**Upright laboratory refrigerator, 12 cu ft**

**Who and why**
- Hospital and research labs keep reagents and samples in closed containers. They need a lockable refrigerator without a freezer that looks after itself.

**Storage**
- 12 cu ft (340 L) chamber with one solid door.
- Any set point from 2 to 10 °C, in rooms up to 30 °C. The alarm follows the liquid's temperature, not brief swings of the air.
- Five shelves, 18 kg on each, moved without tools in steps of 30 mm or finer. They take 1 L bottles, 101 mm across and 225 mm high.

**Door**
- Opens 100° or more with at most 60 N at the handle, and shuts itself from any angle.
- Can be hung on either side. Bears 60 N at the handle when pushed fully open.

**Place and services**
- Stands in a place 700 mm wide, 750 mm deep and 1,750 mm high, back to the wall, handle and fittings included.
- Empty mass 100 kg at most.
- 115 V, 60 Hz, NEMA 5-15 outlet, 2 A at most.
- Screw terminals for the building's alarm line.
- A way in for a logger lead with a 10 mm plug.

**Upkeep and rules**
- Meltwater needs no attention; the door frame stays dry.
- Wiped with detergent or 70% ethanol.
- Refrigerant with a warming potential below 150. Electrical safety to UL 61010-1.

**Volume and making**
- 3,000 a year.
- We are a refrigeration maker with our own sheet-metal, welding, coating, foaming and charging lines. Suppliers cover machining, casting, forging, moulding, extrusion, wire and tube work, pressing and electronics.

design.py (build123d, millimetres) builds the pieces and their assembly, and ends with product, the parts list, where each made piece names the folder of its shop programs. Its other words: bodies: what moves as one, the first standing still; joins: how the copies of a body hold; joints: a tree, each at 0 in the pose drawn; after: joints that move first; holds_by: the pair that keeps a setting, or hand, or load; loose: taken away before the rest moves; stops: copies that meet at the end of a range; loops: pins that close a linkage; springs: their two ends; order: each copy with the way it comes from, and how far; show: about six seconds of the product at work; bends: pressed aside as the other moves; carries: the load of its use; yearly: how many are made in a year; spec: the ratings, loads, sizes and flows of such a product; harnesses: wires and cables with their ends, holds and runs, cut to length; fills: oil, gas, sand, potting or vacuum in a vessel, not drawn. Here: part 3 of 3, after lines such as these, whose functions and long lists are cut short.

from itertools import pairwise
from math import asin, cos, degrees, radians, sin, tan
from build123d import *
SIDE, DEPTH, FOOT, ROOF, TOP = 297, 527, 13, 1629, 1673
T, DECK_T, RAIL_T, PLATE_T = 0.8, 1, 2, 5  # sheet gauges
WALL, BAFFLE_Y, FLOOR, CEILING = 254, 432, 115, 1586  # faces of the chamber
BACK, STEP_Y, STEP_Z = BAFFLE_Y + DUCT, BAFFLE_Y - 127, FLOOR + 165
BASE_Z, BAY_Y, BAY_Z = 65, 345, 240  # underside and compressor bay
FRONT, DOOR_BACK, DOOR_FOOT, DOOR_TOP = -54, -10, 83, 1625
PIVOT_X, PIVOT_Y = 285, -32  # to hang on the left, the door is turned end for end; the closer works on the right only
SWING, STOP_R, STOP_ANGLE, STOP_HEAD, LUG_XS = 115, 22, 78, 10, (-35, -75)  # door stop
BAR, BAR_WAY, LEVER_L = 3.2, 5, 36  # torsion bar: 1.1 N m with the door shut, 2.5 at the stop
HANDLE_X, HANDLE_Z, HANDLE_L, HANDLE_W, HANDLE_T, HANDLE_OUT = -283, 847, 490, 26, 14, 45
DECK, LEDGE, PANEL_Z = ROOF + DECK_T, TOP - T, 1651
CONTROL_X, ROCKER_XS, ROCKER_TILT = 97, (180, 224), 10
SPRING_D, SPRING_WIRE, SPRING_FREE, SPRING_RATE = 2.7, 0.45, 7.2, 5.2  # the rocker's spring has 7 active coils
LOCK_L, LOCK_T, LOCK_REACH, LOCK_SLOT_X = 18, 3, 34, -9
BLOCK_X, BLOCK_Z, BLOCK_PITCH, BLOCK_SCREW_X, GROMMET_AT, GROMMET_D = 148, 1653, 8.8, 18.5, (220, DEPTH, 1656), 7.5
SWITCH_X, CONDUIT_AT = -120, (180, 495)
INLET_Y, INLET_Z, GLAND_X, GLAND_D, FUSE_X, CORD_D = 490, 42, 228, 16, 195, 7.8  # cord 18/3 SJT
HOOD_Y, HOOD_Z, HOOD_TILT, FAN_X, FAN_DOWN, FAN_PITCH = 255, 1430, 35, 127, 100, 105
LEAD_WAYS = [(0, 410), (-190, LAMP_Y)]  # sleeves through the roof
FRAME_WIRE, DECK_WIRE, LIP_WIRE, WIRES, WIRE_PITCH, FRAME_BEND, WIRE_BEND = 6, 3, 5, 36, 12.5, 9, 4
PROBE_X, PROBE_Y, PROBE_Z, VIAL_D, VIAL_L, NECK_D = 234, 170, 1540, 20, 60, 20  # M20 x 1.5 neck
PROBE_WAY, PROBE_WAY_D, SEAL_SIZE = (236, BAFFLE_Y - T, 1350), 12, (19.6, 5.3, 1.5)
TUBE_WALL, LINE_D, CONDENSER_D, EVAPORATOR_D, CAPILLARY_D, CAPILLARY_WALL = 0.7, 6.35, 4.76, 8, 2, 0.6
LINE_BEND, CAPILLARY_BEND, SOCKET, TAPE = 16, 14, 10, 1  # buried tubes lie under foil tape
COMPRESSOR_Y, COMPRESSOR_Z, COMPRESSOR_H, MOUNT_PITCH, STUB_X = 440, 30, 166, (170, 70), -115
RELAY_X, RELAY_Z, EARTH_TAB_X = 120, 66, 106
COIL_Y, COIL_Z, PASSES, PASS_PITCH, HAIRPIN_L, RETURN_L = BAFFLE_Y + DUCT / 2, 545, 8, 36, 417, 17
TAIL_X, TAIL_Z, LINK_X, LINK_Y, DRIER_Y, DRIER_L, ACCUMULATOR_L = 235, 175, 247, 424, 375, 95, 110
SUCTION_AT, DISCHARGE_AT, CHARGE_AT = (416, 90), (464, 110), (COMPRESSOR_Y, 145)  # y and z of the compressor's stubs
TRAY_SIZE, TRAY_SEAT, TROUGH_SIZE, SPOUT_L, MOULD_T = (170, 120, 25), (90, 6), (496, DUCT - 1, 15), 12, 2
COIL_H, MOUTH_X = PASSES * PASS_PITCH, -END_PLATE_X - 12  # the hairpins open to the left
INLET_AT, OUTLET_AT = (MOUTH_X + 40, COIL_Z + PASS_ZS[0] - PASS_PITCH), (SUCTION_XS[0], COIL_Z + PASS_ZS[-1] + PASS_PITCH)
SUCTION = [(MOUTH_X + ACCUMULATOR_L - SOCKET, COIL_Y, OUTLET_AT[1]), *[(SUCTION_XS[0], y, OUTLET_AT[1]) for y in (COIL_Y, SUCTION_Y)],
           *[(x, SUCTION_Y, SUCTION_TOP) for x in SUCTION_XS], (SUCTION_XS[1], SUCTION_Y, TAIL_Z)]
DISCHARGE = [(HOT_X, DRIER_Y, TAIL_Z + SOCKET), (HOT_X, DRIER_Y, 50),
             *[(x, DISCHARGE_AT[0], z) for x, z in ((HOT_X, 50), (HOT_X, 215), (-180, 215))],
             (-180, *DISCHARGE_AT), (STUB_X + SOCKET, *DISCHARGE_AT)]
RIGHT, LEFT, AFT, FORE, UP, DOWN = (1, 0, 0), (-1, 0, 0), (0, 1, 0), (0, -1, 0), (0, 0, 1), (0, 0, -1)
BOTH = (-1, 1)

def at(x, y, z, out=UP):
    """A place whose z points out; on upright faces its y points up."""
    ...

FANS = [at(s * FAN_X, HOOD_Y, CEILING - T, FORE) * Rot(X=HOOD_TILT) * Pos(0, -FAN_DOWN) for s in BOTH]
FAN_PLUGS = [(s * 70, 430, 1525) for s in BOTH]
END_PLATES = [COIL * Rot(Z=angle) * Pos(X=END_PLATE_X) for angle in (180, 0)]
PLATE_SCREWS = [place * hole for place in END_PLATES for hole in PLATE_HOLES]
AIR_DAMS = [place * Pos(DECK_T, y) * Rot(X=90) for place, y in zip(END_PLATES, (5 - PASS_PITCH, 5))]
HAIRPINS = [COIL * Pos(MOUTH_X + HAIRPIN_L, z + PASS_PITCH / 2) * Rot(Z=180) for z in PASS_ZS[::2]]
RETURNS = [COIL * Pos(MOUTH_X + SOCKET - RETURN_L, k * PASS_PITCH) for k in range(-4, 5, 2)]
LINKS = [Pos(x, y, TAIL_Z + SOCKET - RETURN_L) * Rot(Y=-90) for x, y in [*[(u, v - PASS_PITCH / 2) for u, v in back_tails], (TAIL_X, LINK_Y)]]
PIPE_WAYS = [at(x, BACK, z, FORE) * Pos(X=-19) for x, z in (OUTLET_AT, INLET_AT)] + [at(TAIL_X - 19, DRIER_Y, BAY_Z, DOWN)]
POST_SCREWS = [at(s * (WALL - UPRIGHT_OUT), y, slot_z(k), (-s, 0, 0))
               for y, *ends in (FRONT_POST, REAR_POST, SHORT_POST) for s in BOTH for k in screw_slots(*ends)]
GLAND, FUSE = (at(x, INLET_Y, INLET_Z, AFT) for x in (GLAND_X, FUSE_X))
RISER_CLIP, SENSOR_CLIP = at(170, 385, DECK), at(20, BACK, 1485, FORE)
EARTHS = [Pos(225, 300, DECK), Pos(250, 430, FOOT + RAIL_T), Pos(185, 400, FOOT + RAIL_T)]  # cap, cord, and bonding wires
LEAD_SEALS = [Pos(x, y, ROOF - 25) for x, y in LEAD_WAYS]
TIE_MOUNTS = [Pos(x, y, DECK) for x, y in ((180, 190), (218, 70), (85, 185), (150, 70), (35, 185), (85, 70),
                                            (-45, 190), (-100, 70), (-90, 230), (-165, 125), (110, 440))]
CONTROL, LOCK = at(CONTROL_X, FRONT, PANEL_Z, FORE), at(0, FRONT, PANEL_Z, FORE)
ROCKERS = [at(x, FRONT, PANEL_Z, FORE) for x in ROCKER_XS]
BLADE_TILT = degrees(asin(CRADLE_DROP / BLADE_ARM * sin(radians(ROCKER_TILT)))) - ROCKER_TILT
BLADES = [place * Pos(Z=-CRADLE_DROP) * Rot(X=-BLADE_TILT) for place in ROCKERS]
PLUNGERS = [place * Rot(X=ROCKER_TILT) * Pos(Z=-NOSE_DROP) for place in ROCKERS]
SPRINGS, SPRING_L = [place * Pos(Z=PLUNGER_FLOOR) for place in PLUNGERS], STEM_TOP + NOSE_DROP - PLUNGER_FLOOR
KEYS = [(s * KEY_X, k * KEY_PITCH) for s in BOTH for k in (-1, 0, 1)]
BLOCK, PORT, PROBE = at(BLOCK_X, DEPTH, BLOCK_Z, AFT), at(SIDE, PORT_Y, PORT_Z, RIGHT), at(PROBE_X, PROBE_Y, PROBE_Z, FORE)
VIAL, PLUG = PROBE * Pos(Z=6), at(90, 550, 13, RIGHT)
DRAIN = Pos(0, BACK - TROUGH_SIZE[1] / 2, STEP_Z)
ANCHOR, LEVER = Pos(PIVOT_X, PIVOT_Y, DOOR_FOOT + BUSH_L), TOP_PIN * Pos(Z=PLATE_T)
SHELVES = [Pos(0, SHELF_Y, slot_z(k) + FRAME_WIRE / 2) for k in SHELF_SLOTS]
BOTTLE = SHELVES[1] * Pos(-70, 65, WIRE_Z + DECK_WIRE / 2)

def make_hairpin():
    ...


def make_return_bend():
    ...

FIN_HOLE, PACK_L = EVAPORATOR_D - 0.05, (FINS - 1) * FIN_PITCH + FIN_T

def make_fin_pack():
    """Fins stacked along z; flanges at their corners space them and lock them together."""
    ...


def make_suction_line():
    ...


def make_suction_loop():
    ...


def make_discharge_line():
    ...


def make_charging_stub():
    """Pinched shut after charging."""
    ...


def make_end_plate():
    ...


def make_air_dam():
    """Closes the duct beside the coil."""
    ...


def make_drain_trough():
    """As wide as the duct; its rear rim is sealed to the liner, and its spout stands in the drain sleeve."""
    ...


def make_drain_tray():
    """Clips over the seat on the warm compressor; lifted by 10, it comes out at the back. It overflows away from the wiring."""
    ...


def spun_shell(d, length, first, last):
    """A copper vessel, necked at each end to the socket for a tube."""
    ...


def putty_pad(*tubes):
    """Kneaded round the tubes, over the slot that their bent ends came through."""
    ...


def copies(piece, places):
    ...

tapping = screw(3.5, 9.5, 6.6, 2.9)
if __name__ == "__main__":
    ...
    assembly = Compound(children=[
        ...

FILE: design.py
        *copies(make_hairpin(), HAIRPINS),  # Hairpin
        *copies(make_return_bend(), RETURNS + LINKS),  # Return bend
        at(-PACK_L / 2, COIL_Y, COIL_Z, RIGHT) * make_fin_pack(),  # Fin pack-1
        *copies(make_end_plate(), END_PLATES),  # End plate
        *copies(tapping, PLATE_SCREWS),  # Plate screw
        *copies(make_air_dam(), AIR_DAMS),  # Air dam
        at(MOUTH_X, COIL_Y, OUTLET_AT[1], RIGHT) * spun_shell(25, ACCUMULATOR_L, LINE_D, EVAPORATOR_D),  # Accumulator-1
        Pos() * make_suction_line(),  # Suction line-1
        Pos() * make_suction_loop(),  # Suction loop-1
        Pos() * make_discharge_line(),  # Discharge line-1
        PIPE_WAYS[0] * putty_pad(EVAPORATOR_D),  # Outlet putty-1
        PIPE_WAYS[1] * putty_pad(CAPILLARY_D),  # Inlet putty-1
        PIPE_WAYS[2] * putty_pad(CONDENSER_D, CAPILLARY_D),  # Bay putty-1
        Pos(STUB_X + SOCKET, *CHARGE_AT) * Rot(Y=-90) * make_charging_stub(),  # Charging stub-1
        DRAIN * make_drain_trough(),  # Drain trough-1
        Pos(0, COMPRESSOR_Y, COMPRESSOR_Z + COMPRESSOR_H) * make_drain_tray(),  # Drain tray-1
    ])


# The product
def made(material, finish, *names, **more):
    return {name: {"folder": name.lower().replace(" ", "_"), "material": material, "finish": finish, **more} for name in names}


def bought(what, *names, **more):
    return {name: {"bought": what, **more} for name in names}


def named(name, count, first=1):
    return [f"{name}-{i}" for i in range(first, first + count)]


def joined(names, to, how):
    return [[name, other, how] for name, other in zip(names, [to] * len(names) if isinstance(to, str) else to)]


def put(names, way=None, travel=60, **more):
    step = {"put": [names] if isinstance(names, str) else names, **more}
    return {**step, "from": list(way), "travel": travel} if way else step


def inside(names, *moves):
    """A step in the chamber: the piece comes in through the door opening."""
    return put(names, path=[*map(list, moves), [0, -560, 0]])


def group(name, *steps):
    return {"group": name, "steps": list(steps)}


def thread(male, d, pitch, start, end):
    return {"male": male, "d": d, "pitch": pitch, "from": list(start), "to": list(end)}


def spot(place, *offset):
    return [round(c, 2) for c in (place * Pos(*offset)).position]


def end(on, by, where, out, **more):
    return {"on": on, "by": by, "at": list(where), "out": list(out), **more}


def socket(ref, **more):
    return {"board": "Main board-1", "ref": ref, "keyed": "housing colour", **more}


def cores(rows):
    return [[net, str(pin), str(pin), colour, amps] for pin, (net, colour, amps, *_) in enumerate(rows, 1)]


def tape(on, where, along):
    return {"by": "tape", "on": on, "at": list(where), "along": list(along)}


def lead(name, ref, far, via, wires):
    """A harness in the cap: from a socket of the main board, over tie mounts, to one part."""
    ties = {copy: {"tie": copy, "at": spot(place, 0, 0, 6.8), "along": AFT} for copy, place in zip(tie_mounts, TIE_MOUNTS) if copy in via}
    return {"name": name, "after": "Deck screw-1", "ends": {"board": socket(ref), "far": far},
            "holds": ties, "runs": [["board", *via, "far"]],
            "wires": [[net, f"board.{pin}", f"far.{pin}", size, amps] for pin, (net, size, amps) in enumerate(wires, 1)]}


WHITE, BLUE, ZINC_STEEL = "#f1f1f3 paint", "#55a3dc paint", "galvanised steel DX51D"
COMPRESSOR = "hermetic compressor R600a 115 V 60 Hz 90 W with start relay and overload protector"
ROCKER_SWITCH = f"snap-in rocker switch 13 x 19, 10 A 125 V, 30 N mm, with coil spring {SPRING_RATE} N/mm, free length {SPRING_FREE}"
switches = [[f"{name}-{i}" for name in ("Rocker switch", "Rocker", "Rocker spring", "Rocker plunger", "Contact blade")] for i in (1, 2)]
frames = ["Short frame-1", *named("Shelf frame", 4)]
decks = [named("Short wire", WIRES)] + [named("Shelf wire", WIRES, 1 + i * WIRES) for i in range(4)]
crosses = [named("Cross wire", 3)] + [named("Cross wire", 4, 4 + 4 * i) for i in range(4)]
lips, keys, fans, rotors = named("Lip wire", 5), named("Key", 6), named("Fan", 2), named("Fan rotor", 2)
breakers, door_frame = named("Breaker rail", 2) + named("Breaker stile", 2), [*named("Door rail", 2), "Handle stile-1", "Door stile-1"]
gaskets, magnets = named("Short gasket", 2) + named("Long gasket", 2), named("Short magnet", 2) + named("Long magnet", 2)
tie_mounts, pads = named("Tie mount", len(TIE_MOUNTS)), ["Outlet putty-1", "Inlet putty-1", "Bay putty-1"]
spanning = ["Base-1", "Front rail-1", "Compressor plate-1", "Back panel-1"]
hairpins, returns, end_plates = named("Hairpin", 4), named("Return bend", 5), named("End plate", 2)
condensers, links = [f"{panel} condenser-1" for panel in ("Left", "Back", "Right")], named("Return bend", 3, 6)
circuit = ["Charging stub-1", "Compressor-1", "Discharge line-1", *[copy for pair in zip(condensers, links) for copy in pair],
           "Warm loop-1", "Drier-1", "Capillary-1", "Capillary bush-1", *[copy for pair in zip(returns, hairpins) for copy in pair], returns[-1],
           "Accumulator-1", "Suction line-1", "Suction loop-1", "Compressor-1"]
hooked = [f"{post} upright-{i}" for post in ["Front", "Short"] + ["Front", "Rear"] * 4 for i in (1, 2)]
fan_way = [0, -cos(radians(HOOD_TILT)), -sin(radians(HOOD_TILT))]
left_screws, right_screws, left_plates, right_plates = ([f"{name}-{i}" for i, p in enumerate(POST_SCREWS, 1) if s * p.position.X > 0]
                                                        for name in ("Upright screw", "Screw plate") for s in BOTH)
grip = [HANDLE_X, FRONT - HANDLE_OUT + HANDLE_T / 2, HANDLE_Z]

pieces = {
    **made(ZINC_STEEL, WHITE, "Left side", "Right side", "Base", "Front rail", "Compressor plate", "Back panel", "Roof", "Kick plate",
           "Liner", "Left wall", "Right wall", "Door pan", "Door panel", "Screw plate", "Inlet bracket", "Hinge blank",
           "Fan housing", "Baffle", "Front upright", "Rear upright", "Short upright", "Shelf clip", "Probe bracket"),
    **made(ZINC_STEEL, BLUE, "Fascia", "Top cover", "Wall bracket"),
    **made(ZINC_STEEL, WHITE, "Baffle bracket", folder="z_bracket"), **made(ZINC_STEEL, BLUE, "Cover prop", folder="z_bracket"),
    **made(ZINC_STEEL, "zinc steel", "Handle strip"),
    **made("structural steel S355", "zinc steel", "Top hinge", "Bottom hinge", "Top pin", "Bottom pin", "Stop lug", "Lock cam",
           "Door plate", "Hinge backer", "Bar anchor", "Closer lever"),
    **made("stainless spring steel 301", "stainless steel", "Torsion bar"),
    **made("structural steel S355", WHITE, "Shelf frame", "Short frame", "Cross wire"),  # drawn cold, to a yield of 500 MPa
    **made("mild steel S235", WHITE, "Shelf wire", "Short wire", "Lip wire"),
    **made("aluminium 6063-T6", BLUE, "Handle"),
    **made("aluminium 3003-H14", "aluminium", "Fin pack", "End plate"),
    **made("steel DC01", "copper", "Left condenser", "Back condenser", "Right condenser", "Warm loop"),
    **made("copper", "copper", "Hairpin", "Return bend", "Suction line", "Suction loop", "Discharge line", "Capillary bush", "Charging stub"),
    **made("copper", "copper", "Capillary", flexible=True),  # its free end is bent into the drier by hand
    **made("foam", "dark grey plastic", "Air dam"),
    **made("foam", "#e6d9a8 plastic", "Cabinet foam", "Door foam"),  # rigid polyurethane of 40 kg/m3, foamed in place
    **made("PVC", "white plastic", "Breaker rail", "Breaker stile", "Door rail", "Door stile", "Handle stile",
           "Sleeve", "Conduit", "Screw sleeve", "Bar tube"),
    **made("TPE", "#dcdce0 plastic", "Short gasket", "Long gasket", flexible=True),
    **made("ABS", "white plastic", "Port flange", "Wall spacer", "Lock pocket", "Drain trough"),
    **made("PP", "black plastic", "Drain tray"), **made("ABS", "black plastic", "Bottle foot"),
    **made("PP", "black plastic", "Bottle cap", threads=[thread(False, NECK_D, 1.5, (0, 0, -9), (0, 0, -1))]),
    **made("copolyester", "clear", "Probe bottle", threads=[thread(True, NECK_D, 1.5, (0, 0, VIAL_L - 9), (0, 0, VIAL_L - 1))]),
    **made("silicone", "white plastic", "Port plug", "Cap seal"),
    **made("acetal (POM)", "white plastic", "Door bush"),
    **made("ABS V0", "black plastic", "Controller case"),
    **made("PET", "#23233a plastic", "Display window"),
    **made("FR4", "green plastic", "Main board", "Display board"),
    **bought("TAPPING 3.5x9.5", *(f"{use} screw" for use in ("Kick", "Spacer", "Deck", "Cover", "Block",
                                                             "Clamp", "Housing", "Ceiling", "Probe", "Plate", "Baffle", "Bracket"))),
    **bought("TAPPING 4.8x13", "Fan screw"), **bought("TAPPING 3.5x13", "Upright screw"),
    **bought("TAPPING 2.2x6.5", "Display screw"), **bought("ISO7045 M4x8", "Cam screw"), **bought("ISO7045 M3x6", "Board screw"),
    **bought("ISO4762 M4x10", "Handle screw", "Closer screw"), **bought("ISO4762 M6x6", "Stop screw"), **bought("ISO7380 M5x12", "Lug screw"),
    **bought("ISO4017 M4x12", "Foot bolt"), **bought("DIN466 M4", "Thumb nut"),
    **bought("ISO4017 M5x12", "Hinge bolt"), **bought("ISO4017 M6x30", "Mount bolt"), **bought("ISO4017 M8x12", "Pin bolt"),
    **bought("CLINCH M5", "Hinge nut"), **bought("CLINCH M6", "Mount nut"), **bought("STANDOFF M3x8", "Standoff"),
    **bought("STUD M4x12", "Earth stud"), **bought("ISO7089 M4", "Closer washer"),
    **bought("ISO4032 M4", "Earth nut"), **bought("MAGNET 10x3", "Switch magnet"),
    **bought("large washer ISO 7093 M6", "Mount washer", finish="zinc steel", material="steel", grams=2.8),  # wider than the foot's hole
    **bought("serrated washer DIN 6798 A4.3", "Earth washer", finish="zinc steel", material="steel", grams=0.3),
    **bought("serrated washer DIN 6798 A3.7", "Cover washer", finish="zinc steel", material="steel", grams=0.2),  # earths the cover
    **bought("butyl sealing putty", "Loom putty", "Lead putty", finish="grey rubber", material="rubber",
             grams=2),
    **bought("butyl sealing putty", "Outlet putty", "Inlet putty", "Bay putty", finish="grey rubber", material="rubber", grams=6),
    **bought("neutral-cure silicone sealant", "Left sealant", "Right sealant", finish="white plastic", material="silicone", grams=12),
    **bought("snap-in hole plug 20", "Pour plug", finish="white plastic", material="PA6", grams=0.8),
    **bought("snap-in hole plug 11", "Deck plug", finish="white plastic", material="PA6", grams=0.3),
    **bought("lock washer DIN 7980 6", "Stop washer", finish="zinc steel", material="steel", grams=0.6),
    **bought("snap-in fuse holder 5 x 20 with fuse T6.3A 250 V", "Fuse holder", finish="black plastic", material="PBT-GF30", grams=7),
    **bought("weld nut DIN 929 M8", "Weld nut", finish=WHITE, material="mild steel S235", grams=6,
             threads=[thread(False, 8, 1.25, (0, 0, 0), (0, 0, 6.5))]),
    **bought("levelling foot M8 x 27, base 40", "Foot", finish="zinc steel", material="steel", grams=45,
             threads=[thread(True, 8, 1.25, (0, 0, FOOT), (0, 0, 40))]),
    **bought("flexible magnet strip 10.5 x 3, cut to 578", "Short magnet", finish="black rubber", grams=64),
    **bought("flexible magnet strip 10.5 x 3, cut to 1526", "Long magnet", finish="black rubber", grams=172),
    **bought("quarter-turn wafer cam lock 19 x 18", "Lock barrel", finish="chrome", material="zinc",
             grams=25, threads=[thread(True, 19, 1, (0, 0, 0), (0, 0, -17))]),
    **bought("quarter-turn wafer cam lock 19 x 18", "Lock plug", finish="chrome", material="zinc",
             grams=18, threads=[thread(False, 4, 0.7, (0, 0, -LOCK_L - LOCK_T), (0, 0, -11))]),
    **bought("panel nut M19 x 1", "Lock nut", finish="zinc steel", material="steel", grams=3,
             threads=[thread(False, 19, 1, (0, 0, 0), (0, 0, 3))]),
    **bought("tact switch 6 x 6 x 12, 2.6 N", "Key switch", "Key", finish="dark grey plastic", grams=0.2),
    **bought(ROCKER_SWITCH, "Rocker switch", "Rocker", finish="black plastic", material="PA6", grams=2),
    **bought(ROCKER_SWITCH, "Rocker spring", finish="steel", material="spring steel", grams=0.08),
    **bought(ROCKER_SWITCH, "Rocker plunger", finish="white plastic", material="PBT-GF30", grams=0.08),
    **bought(ROCKER_SWITCH, "Contact blade", finish="silver", material="brass C260", grams=0.17),
    **bought("snap-in reed switch 9.5", "Door switch", finish="white plastic", material="ABS", grams=4),
    **bought("barrier terminal block 3-way 15 A with cover", "Terminal block", finish="black plastic", grams=14),
    **bought("barrier terminal block 3-way 15 A with cover", "Terminal", finish="zinc steel", grams=3),
    **bought("barrier terminal block 3-way 15 A with cover", "Terminal cover", finish="clear", grams=1.5),
    **bought("grommet 9 x 12", "Probe grommet", finish="white plastic", material="rubber", grams=0.6),
    **bought("grommet 5 x 7.5", "Grommet", finish="white plastic", material="rubber", grams=0.3),
    **bought("cable gland M16 x 1.5 for 5 to 10 mm cord", "Cord gland", finish="black plastic", material="PA6",
             grams=7, threads=[thread(True, GLAND_D, 1.5, (0, 0, 0), (0, 0, -8))]),
    **bought("gland lock nut M16 x 1.5", "Gland nut", finish="black plastic", material="PA6", grams=1,
             threads=[thread(False, GLAND_D, 1.5, (0, 0, 0), (0, 0, 4))]),
    **bought("nylon P-clip 6", "Cable clamp", finish="white plastic", material="PA6", grams=0.6),
    **bought("adhesive cable tie mount 19 x 19", "Tie mount", finish="white plastic", material="PA6", grams=0.7),
    **bought("hospital-grade plug NEMA 5-15P", "Mains plug", finish="grey plastic", material="PVC", grams=45),
    **bought("axial fan 120 x 25, 12 V 1.5 W", "Fan", "Fan rotor", finish="black plastic", material="PBT-GF30", grams=70),
    **bought("LED lamp bar 430, 12 V 3 W", "LED lamp", finish="white plastic", material="PC", grams=70),
    **bought("NTC sensor 10k, 6 x 30", "Air sensor", finish="stainless steel", material="stainless steel 304", grams=4),
    **bought("NTC probe 10k, 6 x 60", "Probe", finish="stainless steel", material="stainless steel 304", grams=7),
    **bought("1 L amber reagent bottle, full", "Reagent bottle", finish="#6b3410 plastic", material="glass", grams=1450, prop=True),
    **bought(COMPRESSOR, "Start relay", finish="black plastic", material="PBT-GF30", grams=80),
    **bought(COMPRESSOR, "Compressor", finish="black paint", material="mild steel S235", grams=6500),
    **bought("compressor grommet 26 x 23 with steel sleeve", "Rubber mount", finish="black rubber", material="rubber", grams=14),

    **bought("copper filter-drier 19 x 95", "Drier", finish="copper", material="copper", grams=32),
    **bought("copper suction accumulator 25 x 110", "Accumulator", finish="copper", material="copper", grams=48),
}

joins = [
    # Shell and liner are spot-welded; the foam bonds them and all that lies in it.
    *joined(spanning, "Left side-1", "weld"), *joined(spanning, "Right side-1", "weld"),
    ["Base-1", "Back panel-1", "weld"], ["Front rail-1", "Base-1", "weld"],
    # The shell is coated before the tubes go in; the roof then shuts it, with polyurethane adhesive in its laps.
    *joined(["Left side-1", "Right side-1", "Back panel-1"], "Roof-1", "glue"),
    *joined(named("Weld nut", 4), ["Front rail-1"] * 2 + ["Compressor plate-1"] * 2, "weld"),
    *joined(["Left wall-1", "Right wall-1", *named("Baffle bracket", 7)], "Liner-1", "weld"),
    *joined(left_plates, "Left wall-1", "weld"), *joined(right_plates, "Right wall-1", "weld"),
    *joined(["Left sealant-1", "Right sealant-1", *pads[:2]], "Liner-1", "glue"), ["Bay putty-1", "Base-1", "glue"],
    *joined(pads, ["Suction line-1", "Capillary-1", "Warm loop-1"], "glue"),
    ["Inlet bracket-1", "Compressor plate-1", "weld"], ["Fuse holder-1", "Inlet bracket-1", "snap"],
    *joined(named("Pour plug", 2), ["Base-1", "Door pan-1"], "snap"),
    *joined(["Left side-1", "Right side-1", "Roof-1", "Base-1", "Back panel-1", "Liner-1", "Left wall-1", "Right wall-1", "Conduit-1",
             "Suction line-1", *breakers, *named("Sleeve", 4)], "Cabinet foam-1", "glue"),
    # Adhesive tape holds breakers and backers until the foam has set
    *joined(breakers, ["Liner-1", "Liner-1", "Right wall-1", "Left wall-1"], "glue"), *joined(named("Hinge backer", 2), "Roof-1", "glue"),
    *joined(named("Port flange", 2), ["Right side-1", "Right wall-1"], "glue"),
    # Nuts, standoffs and studs that are pressed into sheet are self-clinching
    *joined(named("Hinge nut", 6), "Front rail-1", "press"), *joined(named("Mount nut", 4), "Compressor plate-1", "press"),
    # Door
    *joined(["Door pan-1", "Door panel-1", *door_frame, *named("Switch magnet", 2), "Bar anchor-1", "Bar tube-1"], "Door foam-1", "glue"),
    *joined(door_frame, "Door panel-1", "glue"),
    *joined([*named("Door plate", 2), *named("Lock pocket", 2), "Handle strip-1", "Bar anchor-1", *door_frame], "Door pan-1", "glue"),
    *joined(named("Screw sleeve", 2), "Handle strip-1", "glue"), ["Bar tube-1", "Bar anchor-1", "glue"],
    # The bushes are a push fit: their squares keep them from turning, and the hinges shut them in
    *joined(named("Door bush", 2), named("Door plate", 2), "press"),
    *joined(gaskets, door_frame, "snap"), *[[short, long, "weld"] for short in gaskets[:2] for long in gaskets[2:]],
    ["Top pin-1", "Top hinge-1", "weld"], ["Torsion bar-1", "Closer lever-1", "press"],
    # Cap and sensors
    *joined(["Controller case-1", "Door switch-1", "Deck plug-1", *named("Rocker switch", 2)], "Fascia-1", "snap"),
    *joined(named("Cover prop", 4), "Fascia-1", "weld"),
    ["Display window-1", "Controller case-1", "glue"],
    *joined([*named("Standoff", 4), "Earth stud-1"], "Fascia-1", "press"), *joined(named("Key switch", 6), "Display board-1", "solder"),
    *joined(["Grommet-1", "Probe grommet-1"], ["Top cover-1", "Baffle-1"], "snap"), ["Air sensor-1", "Cable clamp-1", "clamp"],
    *joined(tie_mounts, "Fascia-1", "glue"), *joined(["Loom putty-1", "Lead putty-1"], named("Sleeve", 2, 2), "glue"),
    *joined(named("Earth stud", 2, 2), "Compressor plate-1", "press"),
    ["Probe bottle-1", "Bottle foot-1", "glue"], ["Probe-1", "Cap seal-1", "press"],
    *joined([*named("Terminal", 3), "Terminal cover-1"], "Terminal block-1", "press"),
    # Removable thread-locking fluid, where screws shake or turn
    *joined(named("Mount bolt", 4), named("Mount nut", 4), "glue"), ["Cam screw-1", "Lock plug-1", "glue"],
    *joined(named("Hinge bolt", 8), named("Hinge nut", 6) + ["Hinge backer-1"] * 2, "glue"), ["Closer screw-1", "Top hinge-1", "glue"],
    *joined(named("Handle screw", 2), "Handle-1", "glue"), *joined(named("Lug screw", 2), "Door plate-1", "glue"),
    ["Pin bolt-1", "Bottom pin-1", "glue"],
    # Cooling circuit, in the order of the flow
    *joined(circuit[:-1], circuit[1:], "solder"),  # torch-brazed
    *joined(["Left side-1", "Back panel-1", "Right side-1"], condensers, "glue"),
    *joined(["Left side-1", "Right side-1"], "Warm loop-1", "glue"),  # both under foil tape
    ["Drain trough-1", "Liner-1", "glue"],  # mastic along the rim and round the spout
    ["Capillary-1", "Suction line-1", "solder"], *joined(named("Air dam", 2), end_plates, "glue"),
    *joined(hairpins, "Fin pack-1", "press"),  # the tubes are expanded in place
    ["Drain tray-1", "Compressor-1", "snap"],
    *joined(named("Rubber mount", 4), "Compressor-1", "snap"), ["Start relay-1", "Compressor-1", "press"],
    # Shelves are resistance-welded: at the crossings, and end-on to the lip wire.
    *[join for frame, deck, cross, lip in zip(frames, decks, crosses, lips)
      for join in joined(deck + cross, frame, "weld") + joined(deck, lip, "weld")],
    # Clips hook into any slot, and every shelf lifts off them as the top one does
    *joined(named("Shelf clip", 20), hooked, "rests"),
    *[[frame, clip, "rests"] for i, frame in enumerate(frames[:4]) for clip in named("Shelf clip", 4, 1 + 4 * i)],
]

order = [
    put("Left side-1"),
    group("front rail", put("Front rail-1"), put(named("Weld nut", 2), UP), put(named("Hinge nut", 6), AFT, 90)),
    group("rear rail", put("Compressor plate-1"), put([*named("Weld nut", 2, 3), "Inlet bracket-1"], UP),
          put(named("Mount nut", 4) + named("Earth stud", 2, 2), DOWN)),
    *[put(name, RIGHT) for name in ("@front rail", "@rear rail", "Base-1", "Back panel-1", "Right side-1")],
    group("exchanger", put("Suction line-1"), put("Capillary-1", path=[[0, 3, 0], [0, 0, -250], [0, 100, 0]])), put("@exchanger", UP, 1605),
    put("Warm loop-1", UP, 1605), put(condensers, UP, 1505), put("Roof-1", UP),
    *[inside(f"Hinge backer-{i}", (0, 25, 0), (way, 0, 0), (0, 0, -60)) for i, way in ((1, -60), (2, 60))],
    group("liner", put("Liner-1"), put(named("Baffle bracket", 7), FORE, 500), put("Left wall-1", LEFT), put("Right wall-1", RIGHT),
          put(left_plates, LEFT), put(right_plates, RIGHT)), inside("@liner"),
    put(["Left sealant-1", "Right sealant-1"], in_place="poured"),
    *[put(breaker, FORE) for breaker in breakers],
    put("Sleeve-1", RIGHT), put(named("Sleeve", 2, 2), UP), inside("Sleeve-4", (0, 0, 50)), put("Conduit-1", UP, 1425),
    put("Cabinet foam-1", in_place="poured"), put("Pour plug-1", AFT, 220),
    put("Port flange-1", RIGHT), inside("Port flange-2", (-20, 0, 0)), put(named("Foot", 4), DOWN),
    group("evaporator", put("Fin pack-1"), put("End plate-1", LEFT), put("End plate-2", RIGHT), put(hairpins, RIGHT, 450),
          put(returns, LEFT), put("Capillary bush-1", RIGHT, 450), put("Accumulator-1", RIGHT, 450)),
    inside("@evaporator", (-13, 0, 0), (0, -60, 0), (13, 0, 0)), inside(named("Plate screw", 4)), inside(named("Air dam", 2)),
    *[put(copy, path=[[0, 0, -14], [aside, 0, 0], [0, 220, 0]])
      for copy, aside in (("Drier-1", 25), (links, 25), ("Suction loop-1", 5), ("Discharge line-1", 135))],
    group("compressor", put(["Compressor-1", "Start relay-1"]), put("Charging stub-1", LEFT), put(named("Rubber mount", 4), DOWN)),
    put("@compressor", path=[[20, 0, 0], [0, 0, 15], [0, 220, 0]]),
    *[put(named(name, 2, first), path=[[0, 0, 32], [way, 0, 0], [0, 220, 0]]) for name in ("Mount washer", "Mount bolt")
      for first, way in ((1, -50), (3, 50))],
    put(pads, in_place="wound"),  # after brazing; tape shut the slots for foaming
    put("Drain tray-1", path=[[0, 0, 10], [0, 220, 0]]), inside("Drain trough-1", (0, 0, SPOUT_L + 2)),
    inside("Cable clamp-1"), inside("Air sensor-1", (0, 0, 30)), inside("Clamp screw-1"),
    put(["Cord gland-1", "Fuse holder-1"], AFT, 80), put("Gland nut-1", path=[[0, -15, 0], [0, 0, 40], [0, 100, 0]]),
    group("baffle", put("Baffle-1"), put("Probe grommet-1", FORE)), inside("@baffle"), inside(named("Baffle screw", 4, 4)),
    group("fans", put("Fan housing-1"), *[put([fan, rotor], [-c for c in fan_way]) for fan, rotor in zip(fans, rotors)],
          put(named("Fan screw", 8), fan_way)),
    inside("@fans", (0, 0, -5)), inside(named("Baffle screw", 3)), inside(named("Housing screw", 3), (0, 0, -20)),
    inside("LED lamp-1", (0, 0, -20)), inside(named("Ceiling screw", 2), (0, 0, -20)),
    inside("Probe bracket-1", (-20, 0, 0)), inside(named("Probe screw", 2), (-60, 0, 0)),
    group("stem", put("Bottle cap-1"), put("Cap seal-1", AFT), put("Probe-1", FORE, 80)),  # before the cap goes on, so that no air is trapped
    group("probe", put("Bottle foot-1"), put("Foot bolt-1", FORE), put("Probe bottle-1", FORE), put("@stem", FORE, 80)),
    inside("@probe"), inside("Thumb nut-1", (0, 10, 0), (-50, 0, 0)),
    *[step for i, way, screws in ((1, 50, left_screws), (2, -50, right_screws))
      for step in (inside([f"{post} upright-{i}" for post in ("Front", "Rear", "Short")], (way, 0, 0)), inside(screws, (way, 0, 0)))],
    *[inside(named("Shelf clip", 20)[i::2], (0, 0, 3.5), (way, 0, 0)) for i, way in enumerate((60, -60))],
    *[step for i, (frame, deck, cross, lip) in enumerate(zip(frames, decks, crosses, lips), 1) for step in (
        group(f"shelf {i}", put(frame), put(cross, UP), put(deck, UP), put(lip, UP)), inside(f"@shelf {i}", (0, 0, 8)))],
    inside("Reagent bottle-1", (0, 0, 35)),
    group("gasket", *[step for i, (gasket, magnet) in enumerate(zip(gaskets, magnets)) for step in (
        group(f"length {i + 1}", put(gasket, AFT), put(magnet, UP if i > 1 else RIGHT, 1605)), put(f"@length {i + 1}", AFT))]),
    group("door", put("Door pan-1"), put([*named("Door plate", 2), *named("Lock pocket", 2), "Handle strip-1"], AFT),
          put(["Door bush-1", "Switch magnet-2"], DOWN), put(["Door bush-2", "Switch magnet-1"], UP),
          put(["Bar anchor-1", *named("Screw sleeve", 2)], AFT), put("Bar tube-1", AFT), put("Door panel-1", AFT),
          *[put(edge, AFT) for edge in door_frame], put("Door foam-1", in_place="poured"), put(["Pour plug-2", "Stop lug-1"], DOWN),
          put([*named("Lug screw", 2), "Stop washer-1"], DOWN), put("Stop screw-1", DOWN),
          put("Handle-1", FORE), put(named("Handle screw", 2), AFT), put("@gasket", AFT)),
    group("bottom hinge", put("Bottom hinge-1"), put(["Bottom pin-1", "Stop washer-2"], UP), put("Pin bolt-1", DOWN), put("Stop screw-2", UP)),
    group("display", put("Display board-1"), *[put([f"Key switch-{i}", f"Key-{i}"], FORE) for i in range(1, 7)],
          put("Controller case-1", FORE), put(named("Display screw", 2), AFT), put("Display window-1", FORE)),
    group("fascia", put("Fascia-1"), put(named("Cover prop", 4), UP), put([*named("Standoff", 4), "Earth stud-1", "Deck plug-1"], DOWN),
          put(["Door switch-1", *tie_mounts], UP), put("@display", FORE),
          *[put(switch, FORE) for switch in switches], put(["Lock barrel-1", "Lock plug-1"], FORE),
          put("Lock nut-1", AFT), put("Lock cam-1", AFT), put("Cam screw-1", AFT), put("Main board-1", UP),
          put(named("Board screw", 4), UP)),
    put("@bottom hinge", FORE), put("Hinge blank-1", FORE), put(named("Hinge bolt", 6), FORE),
    put("Kick plate-1", FORE, 80), put(named("Kick screw", 3), FORE, 80), put("@door", path=[[0, 0, 36], [0, -100, 0]]),
    put("@fascia", UP), put(named("Deck screw", 4), UP), put("Cable clamp-2", UP), put("Clamp screw-2", UP), put("Mains plug-1", AFT),
    group("top hinge", put("Top hinge-1"), put("Top pin-1", DOWN)), put("@top hinge", UP), put(named("Hinge bolt", 2, 7), UP),
    group("closer", put("Closer lever-1"), put("Torsion bar-1", DOWN)),
    put("@closer", UP, 1555), put("Closer washer-1", UP), put("Closer screw-1", UP),  # wound a quarter turn before the screw goes in
    put(["Earth washer-1", "Loom putty-1", "Lead putty-1"], UP), put("Earth nut-1", UP),
    *[put(named(name, 2, 2), path=[[0, 0, 60], [0, 150, 0]]) for name in ("Earth washer", "Earth nut")],
    group("cover", put("Top cover-1"), put("Grommet-1", AFT), put(["Terminal block-1", *named("Terminal", 3)], AFT),
          put(named("Block screw", 2), AFT)),
    put("@cover", path=[[0, 9.5, 0], [0, 0, 60]]), put(named("Cover washer", 2), AFT),
    put(named("Cover screw", 2), AFT), put("Terminal cover-1", AFT),
    put(named("Wall spacer", 2), AFT), put(named("Spacer screw", 2), AFT),
    put("Wall bracket-1", AFT), put(named("Bracket screw", 2), AFT), put("Port plug-1", RIGHT),
]

late = {"after": "Deck screw-1"}
cord = [("L", "black", 1.4, "fuse.1"), ("N", "white", 1.4, "box.2"), ("PE", "green-yellow", 0, "earth.1")]
riser = [("L", "black", 1.4, "box.1", "board.1"), ("N", "white", 0.2, "box.2", "board.2"), ("COMP", "red", 1.2, "box.3", "board.3"),
         ("PE", "green-yellow", 0, "chassis.1", "earth.1")]
harnesses = [
    {"name": "Cord", "after": "Mains plug-1",
     "ends": {"plug": end("Mains plug-1", "mould", spot(PLUG, 0, 0, -40), LEFT),
              "strip": {"by": "strip", "at": spot(GLAND, 0, 0, -23), "along": FORE},
              "fuse": end("Fuse holder-1", "spade 4.8", spot(FUSE, 0, 0, -33), FORE, row=UP, pitch=7),
              "box": end("Start relay-1", "screw", (RELAY_X, 450, 80), RIGHT, row=AFT, pitch=8),
              "earth": end("Earth stud-2", "ring M4", spot(EARTHS[1]), AFT, row=UP, fitted_in_place=True)},
     "holds": {"gland": {"by": "Cord gland-1", "at": spot(GLAND, 0, 0, 7), "along": AFT}, "fork": {"at": [205, 415, 75], "along": LEFT}},
     "runs": [["strip", 30, "gland", 1700, [220, 580, 20], [190, 660, 4], [50, 700, 4], [-480, 700, 4], [-560, 625, 4], [-480, 550, 4], "plug"],
              *[{"via": via, "cover": "sleeve"} for via in (["strip", 75, "fork"], ["fork", 50, "fuse"], ["fork", 100, "box"])],
              ["strip", 150, "earth"]],
     "cables": [{"kind": "3x0.82 cable", "d": CORD_D, "from": "plug", "to": "strip", "cores": cores(cord)}],
     "wires": [["L", "fuse.2", "box.1", "AWG18 black", 1.4],
               *[[net, f"strip.{pin}", to, f"AWG18 {colour}", amps] for pin, (net, colour, amps, to) in enumerate(cord, 1)]]},
    {"name": "Riser", "after": "Clamp screw-2",
     "ends": {"box": end("Start relay-1", "screw", (RELAY_X, 445, 110), RIGHT, row=AFT, pitch=8), "board": socket("J1"),
              "earth": end("Earth stud-1", "ring M4", spot(EARTHS[0]), AFT, row=UP),
              "chassis": end("Earth stud-3", "ring M4", spot(EARTHS[2]), AFT, row=UP),
              "shell": end("Compressor-1", "spade 4.8", (EARTH_TAB_X, COMPRESSOR_Y, COMPRESSOR_Z + 1.4), RIGHT, row=AFT),
              "low": {"by": "strip", "at": [*CONDUIT_AT, 170], "along": DOWN},
              "high": {"by": "strip", "at": spot(RISER_CLIP, 10, -15, 4), "along": FORE}},
     "holds": {"clamp": {"by": "Cable clamp-2", "at": spot(RISER_CLIP, 10, 0, 4), "along": AFT}},
     "runs": [["low", 1600, [*CONDUIT_AT, BAY_Z], [*CONDUIT_AT, ROOF], [180, 470, 1658], "clamp", 15, "high"],
              ["high", 90, "board"], ["high", 145, "earth"],
              {"via": ["low", 105, "box"], "cover": "sleeve"}, ["low", 215, "chassis", 90, "shell"]],
     "cables": [{"kind": "4x0.75 cable", "d": 6.2, "from": "low", "to": "high", "cores": cores(riser)}],
     "wires": [["PE", "chassis.1", "shell.1", "0.75 mm2 green-yellow", 0],
               *[[net, f"{strip}.{pin}", to, f"0.75 mm2 {colour}", amps]
                 for pin, (net, colour, amps, *far) in enumerate(riser, 1) for strip, to in zip(("low", "high"), far)]]},
    {"name": "Chamber", "after": "Clamp screw-1",
     "ends": {"j8": socket("J8", **late), "j9": socket("J9", **late), "j10": socket("J10", **late),
              "j11": socket("J11", fitted_in_place=True, **late),
              **{f"fan{i}": {"by": "JST SM 2", "at": plug, "out": (-s, 0, 0), "mates": f"Fan {i}.plug"}
                 for i, s, plug in zip((1, 2), BOTH, FAN_PLUGS)},
              "air": end("Air sensor-1", "lead", spot(SENSOR_CLIP, 10, 15, 4), UP),
              "probe": end("Probe-1", "lead", spot(VIAL, 0, 0, 75), FORE)},
     "holds": {"over": {"at": [5, 385, 1655], "along": AFT}, "under": {"at": [*LEAD_WAYS[0], 1560], "along": UP},
               "putty": {"by": "Loom putty-1", "at": spot(LEAD_SEALS[0], 0, 0, 5), "along": UP},
               "high": tape("Liner-1", (195, BACK - 1.5, 1415), UP),
               "wall": tape("Right wall-1", (WALL - 1.5, 180, 1355), AFT)},
     "runs": [["j8", 55, "over"], ["j9", 60, "over"], ["j10", 70, "over"], ["j11", 75, "over"],
              ["over", 60, [*LEAD_WAYS[0], ROOF], "putty", 50, "under"],
              ["under", 80, "fan1"], ["under", 80, "fan2"], ["under", 100, "air"],
              ["under", 280, [100, 450, 1455], "high", 370, [236, 452, 1352], list(PROBE_WAY),
               [236, 405, 1347], "wall", 265, [244, 70, 1465], "probe"]],
     "wires": [[net, f"{ref}.{pin}", f"{part}.{pin}", f"AWG24 {colour}", amps]
               for ref, part, nets, colours, amps in (("j8", "fan1", ("+12V", "FAN_RETURN"), ("red", "black"), 0.13),
                                                      ("j9", "fan2", ("+12V", "FAN_RETURN"), ("red", "black"), 0.13),
                                                      ("j10", "air", ("AIR", "GND"), ("yellow", "grey"), 0.01),
                                                      ("j11", "probe", ("GLYCOL", "GND"), ("white", "white"), 0.01))
               for pin, (net, colour) in enumerate(zip(nets, colours), 1)]},
    *[{"name": f"Fan {i}", "after": "Fan screw-1",
       "ends": {"fan": end(f"Fan-{i}", "lead", spot(fan, -60 * s, 0, -20), (-s, 0, 0)),
                "plug": {"by": "JST SM 2", "at": plug, "out": (s, 0, 0), "mates": f"Chamber.fan{i}", "after": "@fans"}},
       "holds": {"tape": tape("Fan housing-1", (s * 50, 400, HOOD_Z + T + 1.5), AFT)},
       "runs": [["fan", 125, "tape", 190, [s * 120, 455, 1485], "plug"]],
       "wires": [["+12V", "fan.1", "plug.1", "AWG24 red", 0.13], ["FAN_RETURN", "fan.2", "plug.2", "AWG24 black", 0.13]]}
      for i, s, fan, plug in zip((1, 2), BOTH, FANS, FAN_PLUGS)],
    lead("Power switch", "J2", end("Rocker switch-2", "spade 4.8", spot(ROCKERS[1], 0, 0, -18), AFT, row=UP, pitch=7),
         [115, "Tie mount-1", 135, "Tie mount-2", 100], [("L_ON", "AWG18 red", 1.4), ("L", "AWG18 black", 1.4)]),
    lead("Light switch", "J5", end("Rocker switch-1", "spade 4.8", spot(ROCKERS[0], 0, 0, -18), AFT, row=UP, pitch=7),
         [100, [56, 240, 1657], "Tie mount-3", 140, "Tie mount-4", 105], [("+12V", "AWG22 red", 0.25), ("LAMP", "AWG22 orange", 0.25)]),
    lead("Display", "J4", {"board": "Display board-1", "ref": "J1"},
         [95, [25, 240, 1657], "Tie mount-5", 135, "Tie mount-6", 115],
         [("+5V", "AWG26 red", 0.1), ("GND", "AWG26 black", 0.1), ("SDA", "AWG26 blue", 0.01), ("SCL", "AWG26 yellow", 0.01)]),
    lead("Door switch", "J6", end("Door switch-1", "lead", (SWITCH_X, PIVOT_Y, DECK + 14), UP),
         [110, [-15, 255, 1657], "Tie mount-7", 140, "Tie mount-8", 125], [("DOOR", "AWG24 grey", 0.01), ("GND", "AWG24 black", 0.01)]),
    lead("Lamp", "J7", end("LED lamp-1", "lead", (*LEAD_WAYS[1], CEILING), UP),
         [125, [-25, 282, 1657], "Tie mount-9", 140, "Tie mount-10", 130, [-184, 75, 1647], [*LEAD_WAYS[1], ROOF]],
         [("LAMP", "AWG24 orange", 0.25), ("GND", "AWG24 black", 0.25)]),
    lead("Alarm contact", "J3", end("Terminal block-1", "fork", spot(BLOCK, 0, -5.5, 9.5), DOWN,
                                    row=AFT, after="Cover screw-1", fitted_in_place=True,
                                       pins={str(pin): spot(BLOCK, s * BLOCK_PITCH, -5.5, 9.5) for pin, s in enumerate(BOTH, 1)}),
         [130, [72, 360, 1657], "Tie mount-11", 305, [218, 505, 1656], list(GROMMET_AT), [217, 541, 1645], [185, 538, 1600]],
         [("ALARM_NC", "AWG22 brown", 0.5), ("ALARM_COM", "AWG22 white", 0.5)]),
]


def act(name, joint, start, stop, held, where, by, curve):
    return {"act": name, "joint": joint, "from": start, "to": stop, "grip": held, "at": where,
            "hold": "Right side-1", "by": by, "curve": curve, "source": "worked"}


closer, opened = ["Torsion bar-1", ["Door bush-1", "Bottom pin-1"], *magnets], {"door": 100}
spec = {
    "size": [594, 664, 1708], "grams": 96000, "volts": 115, "watts": 110,
    "mates": [], "wetted": ["Probe bottle-1", "Cap seal-1", "Drain trough-1", "Drain tray-1"],
    "meets": ["water", "ethanol"], "range_c": [2, 10],
    "flows": [{"of": "refrigerant R600a", "bar": 8, "in": list(DISCHARGE[-1]), "out": list(SUCTION[-1]), "bore": 0.7}],
    "loads": [{"on": "Handle-1", "newtons": 67, "way": FORE, "at": grip}],
    "acts": [
        act("unlock", "lock", 90, 0, "Lock plug-1", spot(LOCK, 0, 0, 4), ["wafers of the bought lock"],
            [[90, 150], [80, 80], [10, 80], [0, 150]]),
        act("door", "door", 0, 110, "Handle-1", grip, closer + ["suction"],
            [[0, 0], [0.2, 50], [2, 7], [5, 3.1], [20, 2.8], [110, 4.8]]),
        act("lift bottle", "bottle", 0, 40, "Reagent bottle-1", spot(BOTTLE, 0, 0, 202), ["weight"], [[0, 14], [40, 14]]),
        act("lift shelf", "shelf", 0, 40, "Shelf frame-4", spot(SHELVES[4]), ["weight"], [[0, 17], [40, 17]]),
        act("let the door close", "door", 110, 0, "Handle-1", grip, closer,
            [[110, -3.9], [20, -1.9], [15, -1.2], [3, -0.9], [1, -7], [0, -27]]),
        act("key press", "key 5", 0, 0.3, "Key-5", spot(CONTROL, *KEYS[4], 3.5), ["dome of the bought switch"],
            [[0, 0], [0.15, 2.6], [0.25, 1.4], [0.3, 3]]),
        act("light switch", "rocker 1", 0, 2 * ROCKER_TILT, "Rocker-1", spot(ROCKERS[0], 0, 6, 5),
            ["Rocker spring-1", ["Rocker plunger-1", "Contact blade-1"]], [[0, 30], [5, 18], [10, 6], [12, 1], [15, -6], [20, -19]]),  # N mm
        act("pull port plug", "port", 0, 20, "Port plug-1", spot(PORT, 0, -20, 6),
            [["Port plug-1", "Sleeve-1"], ["Port plug-1", "Port flange-1"]], [[0, 0], [0.5, 14], [8, 2], [10, 0], [20, 0]]),
    ],
}

product = {
    "name": "Upright laboratory refrigerator, 12 cu ft",
    "yearly": 3000,
    "pieces": pieces,
    "bodies": {
        "cabinet": [],
        "door": ["Door pan-1", "Door panel-1", "Door foam-1", *door_frame, *gaskets, *magnets,
                 "Handle-1", "Handle strip-1", *named("Handle screw", 2),
                 *[copy for name in ("Screw sleeve", "Lock pocket", "Switch magnet", "Door plate", "Door bush", "Lug screw")
                   for copy in named(name, 2)],
                 "Stop lug-1", "Stop washer-1", "Stop screw-1", "Bar anchor-1", "Bar tube-1", "Pour plug-2"],
        "lock": ["Lock plug-1", "Lock cam-1", "Cam screw-1"],
        "top shelf": [frames[4], *decks[4], *crosses[4], lips[4]],
        **{copy.lower(): [copy] for copy in (*keys, *rotors, *named("Rocker", 2), *named("Rocker plunger", 2), *named("Contact blade", 2),
                                             "Port plug-1", "Reagent bottle-1")},
    },
    "joins": joins,
    "joints": [
        {"name": "door", "type": "hinge", "on": "cabinet", "moves": "door", "at": [PIVOT_X, PIVOT_Y, DOOR_FOOT], "axis": UP,
         "range": [0, SWING]},
        {"name": "lock", "type": "hinge", "on": "cabinet", "moves": "lock", "at": spot(LOCK),
         "axis": FORE, "range": [0, 90], "holds_by": ["Lock plug-1", "Lock barrel-1"]},
        *[{"name": f"fan {i}", "type": "hinge", "on": "cabinet", "moves": f"fan rotor-{i}", "at": list(fan.position), "axis": fan_way}
          for i, fan in enumerate(FANS, 1)],
        *[{"name": f"rocker {i}", "type": "hinge", "on": "cabinet", "moves": f"rocker-{i}",
           "at": spot(place), "axis": LEFT, "range": [0, 2 * ROCKER_TILT],
           "holds_by": [f"Rocker plunger-{i}", f"Contact blade-{i}"]} for i, place in enumerate(ROCKERS, 1)],
        *[{"name": f"plunger {i}", "type": "slide", "on": f"rocker-{i}", "moves": f"rocker plunger-{i}", "at": spot(place),
           "axis": list(Plane(place).z_dir), "range": [0, 0.4]} for i, place in enumerate(PLUNGERS, 1)],
        *[{"name": f"blade {i}", "type": "hinge", "on": "cabinet", "moves": f"contact blade-{i}", "at": spot(place),
           "axis": RIGHT, "range": [0, 2 * BLADE_TILT]} for i, place in enumerate(BLADES, 1)],
        *[{"name": f"key {i}", "type": "slide", "on": "cabinet", "moves": f"key-{i}", "at": spot(CONTROL, *key),
           "axis": AFT, "range": [0, 0.3]} for i, key in enumerate(KEYS, 1)],
        {"name": "port", "type": "slide", "on": "cabinet", "moves": "port plug-1", "at": spot(PORT),
         "axis": RIGHT, "range": [0, 20], "loose": True,
         "holds_by": ["Port plug-1", "Sleeve-1"]},
        {"name": "shelf", "type": "slide", "on": "cabinet", "moves": "top shelf", "at": spot(SHELVES[4]),
         "axis": UP, "range": [0, 40], "loose": True, "after": opened},
        {"name": "bottle", "type": "slide", "on": "cabinet", "moves": "reagent bottle-1", "at": spot(BOTTLE),
         "axis": UP, "range": [0, 40], "loose": True, "after": opened},
    ],
    "stops": [{"joint": "door", "at": SWING, "between": named("Stop screw", 2)}],
    "springs": [{"copy": "Torsion bar-1", "from": ["cabinet", spot(LEVER, BAR / 2, 0, PLATE_T)], "to": ["door", spot(ANCHOR, BAR / 2, 0, 0)]},
                *[{"copy": f"Rocker spring-{i}", "from": [f"rocker-{i}", spot(place, 0, 0, SPRING_L)],
                   "to": [f"rocker plunger-{i}", spot(place)]} for i, place in enumerate(SPRINGS, 1)]],
    "loops": [{"between": [f"rocker plunger-{i}", f"contact blade-{i}"], "at": list(place.position), "axis": RIGHT}
              for i, place in enumerate(PLUNGERS, 1)],
    "bends": [["Long gasket-1", "Left side-1"], ["Long gasket-2", "Right side-1"], ["Long gasket-2", "Breaker stile-1"],  # the lips
              *[[gasket, breaker] for gasket, near in zip(gaskets[:2], breakers) for breaker in (near, *breakers[2:])]],
    "order": order,
    "harnesses": harnesses,
    "carries": [{"on": [frame, *cross], "newtons": 200} for frame, cross in zip(frames, crosses)],
    "fills": [{"in": "Probe bottle-1", "of": "water with glycol", "litres": 0.0075}],
    "spec": spec,
    "show": [{"move": {"lock": 90}, "seconds": 0.6}, {"move": {"lock": 0}, "seconds": 0.6}, {"move": {"door": 112}, "seconds": 1.5},
             *[{"move": {f"rocker {i}": 2 * ROCKER_TILT}, "seconds": 0.3} for i in (2, 1)], {"light": True, "seconds": 0.5},
             {"move": {"fan 1": 1080, "fan 2": 1080}, "seconds": 1.5, "steady": True}, {"move": {"door": 0}, "seconds": 1.5}],
}
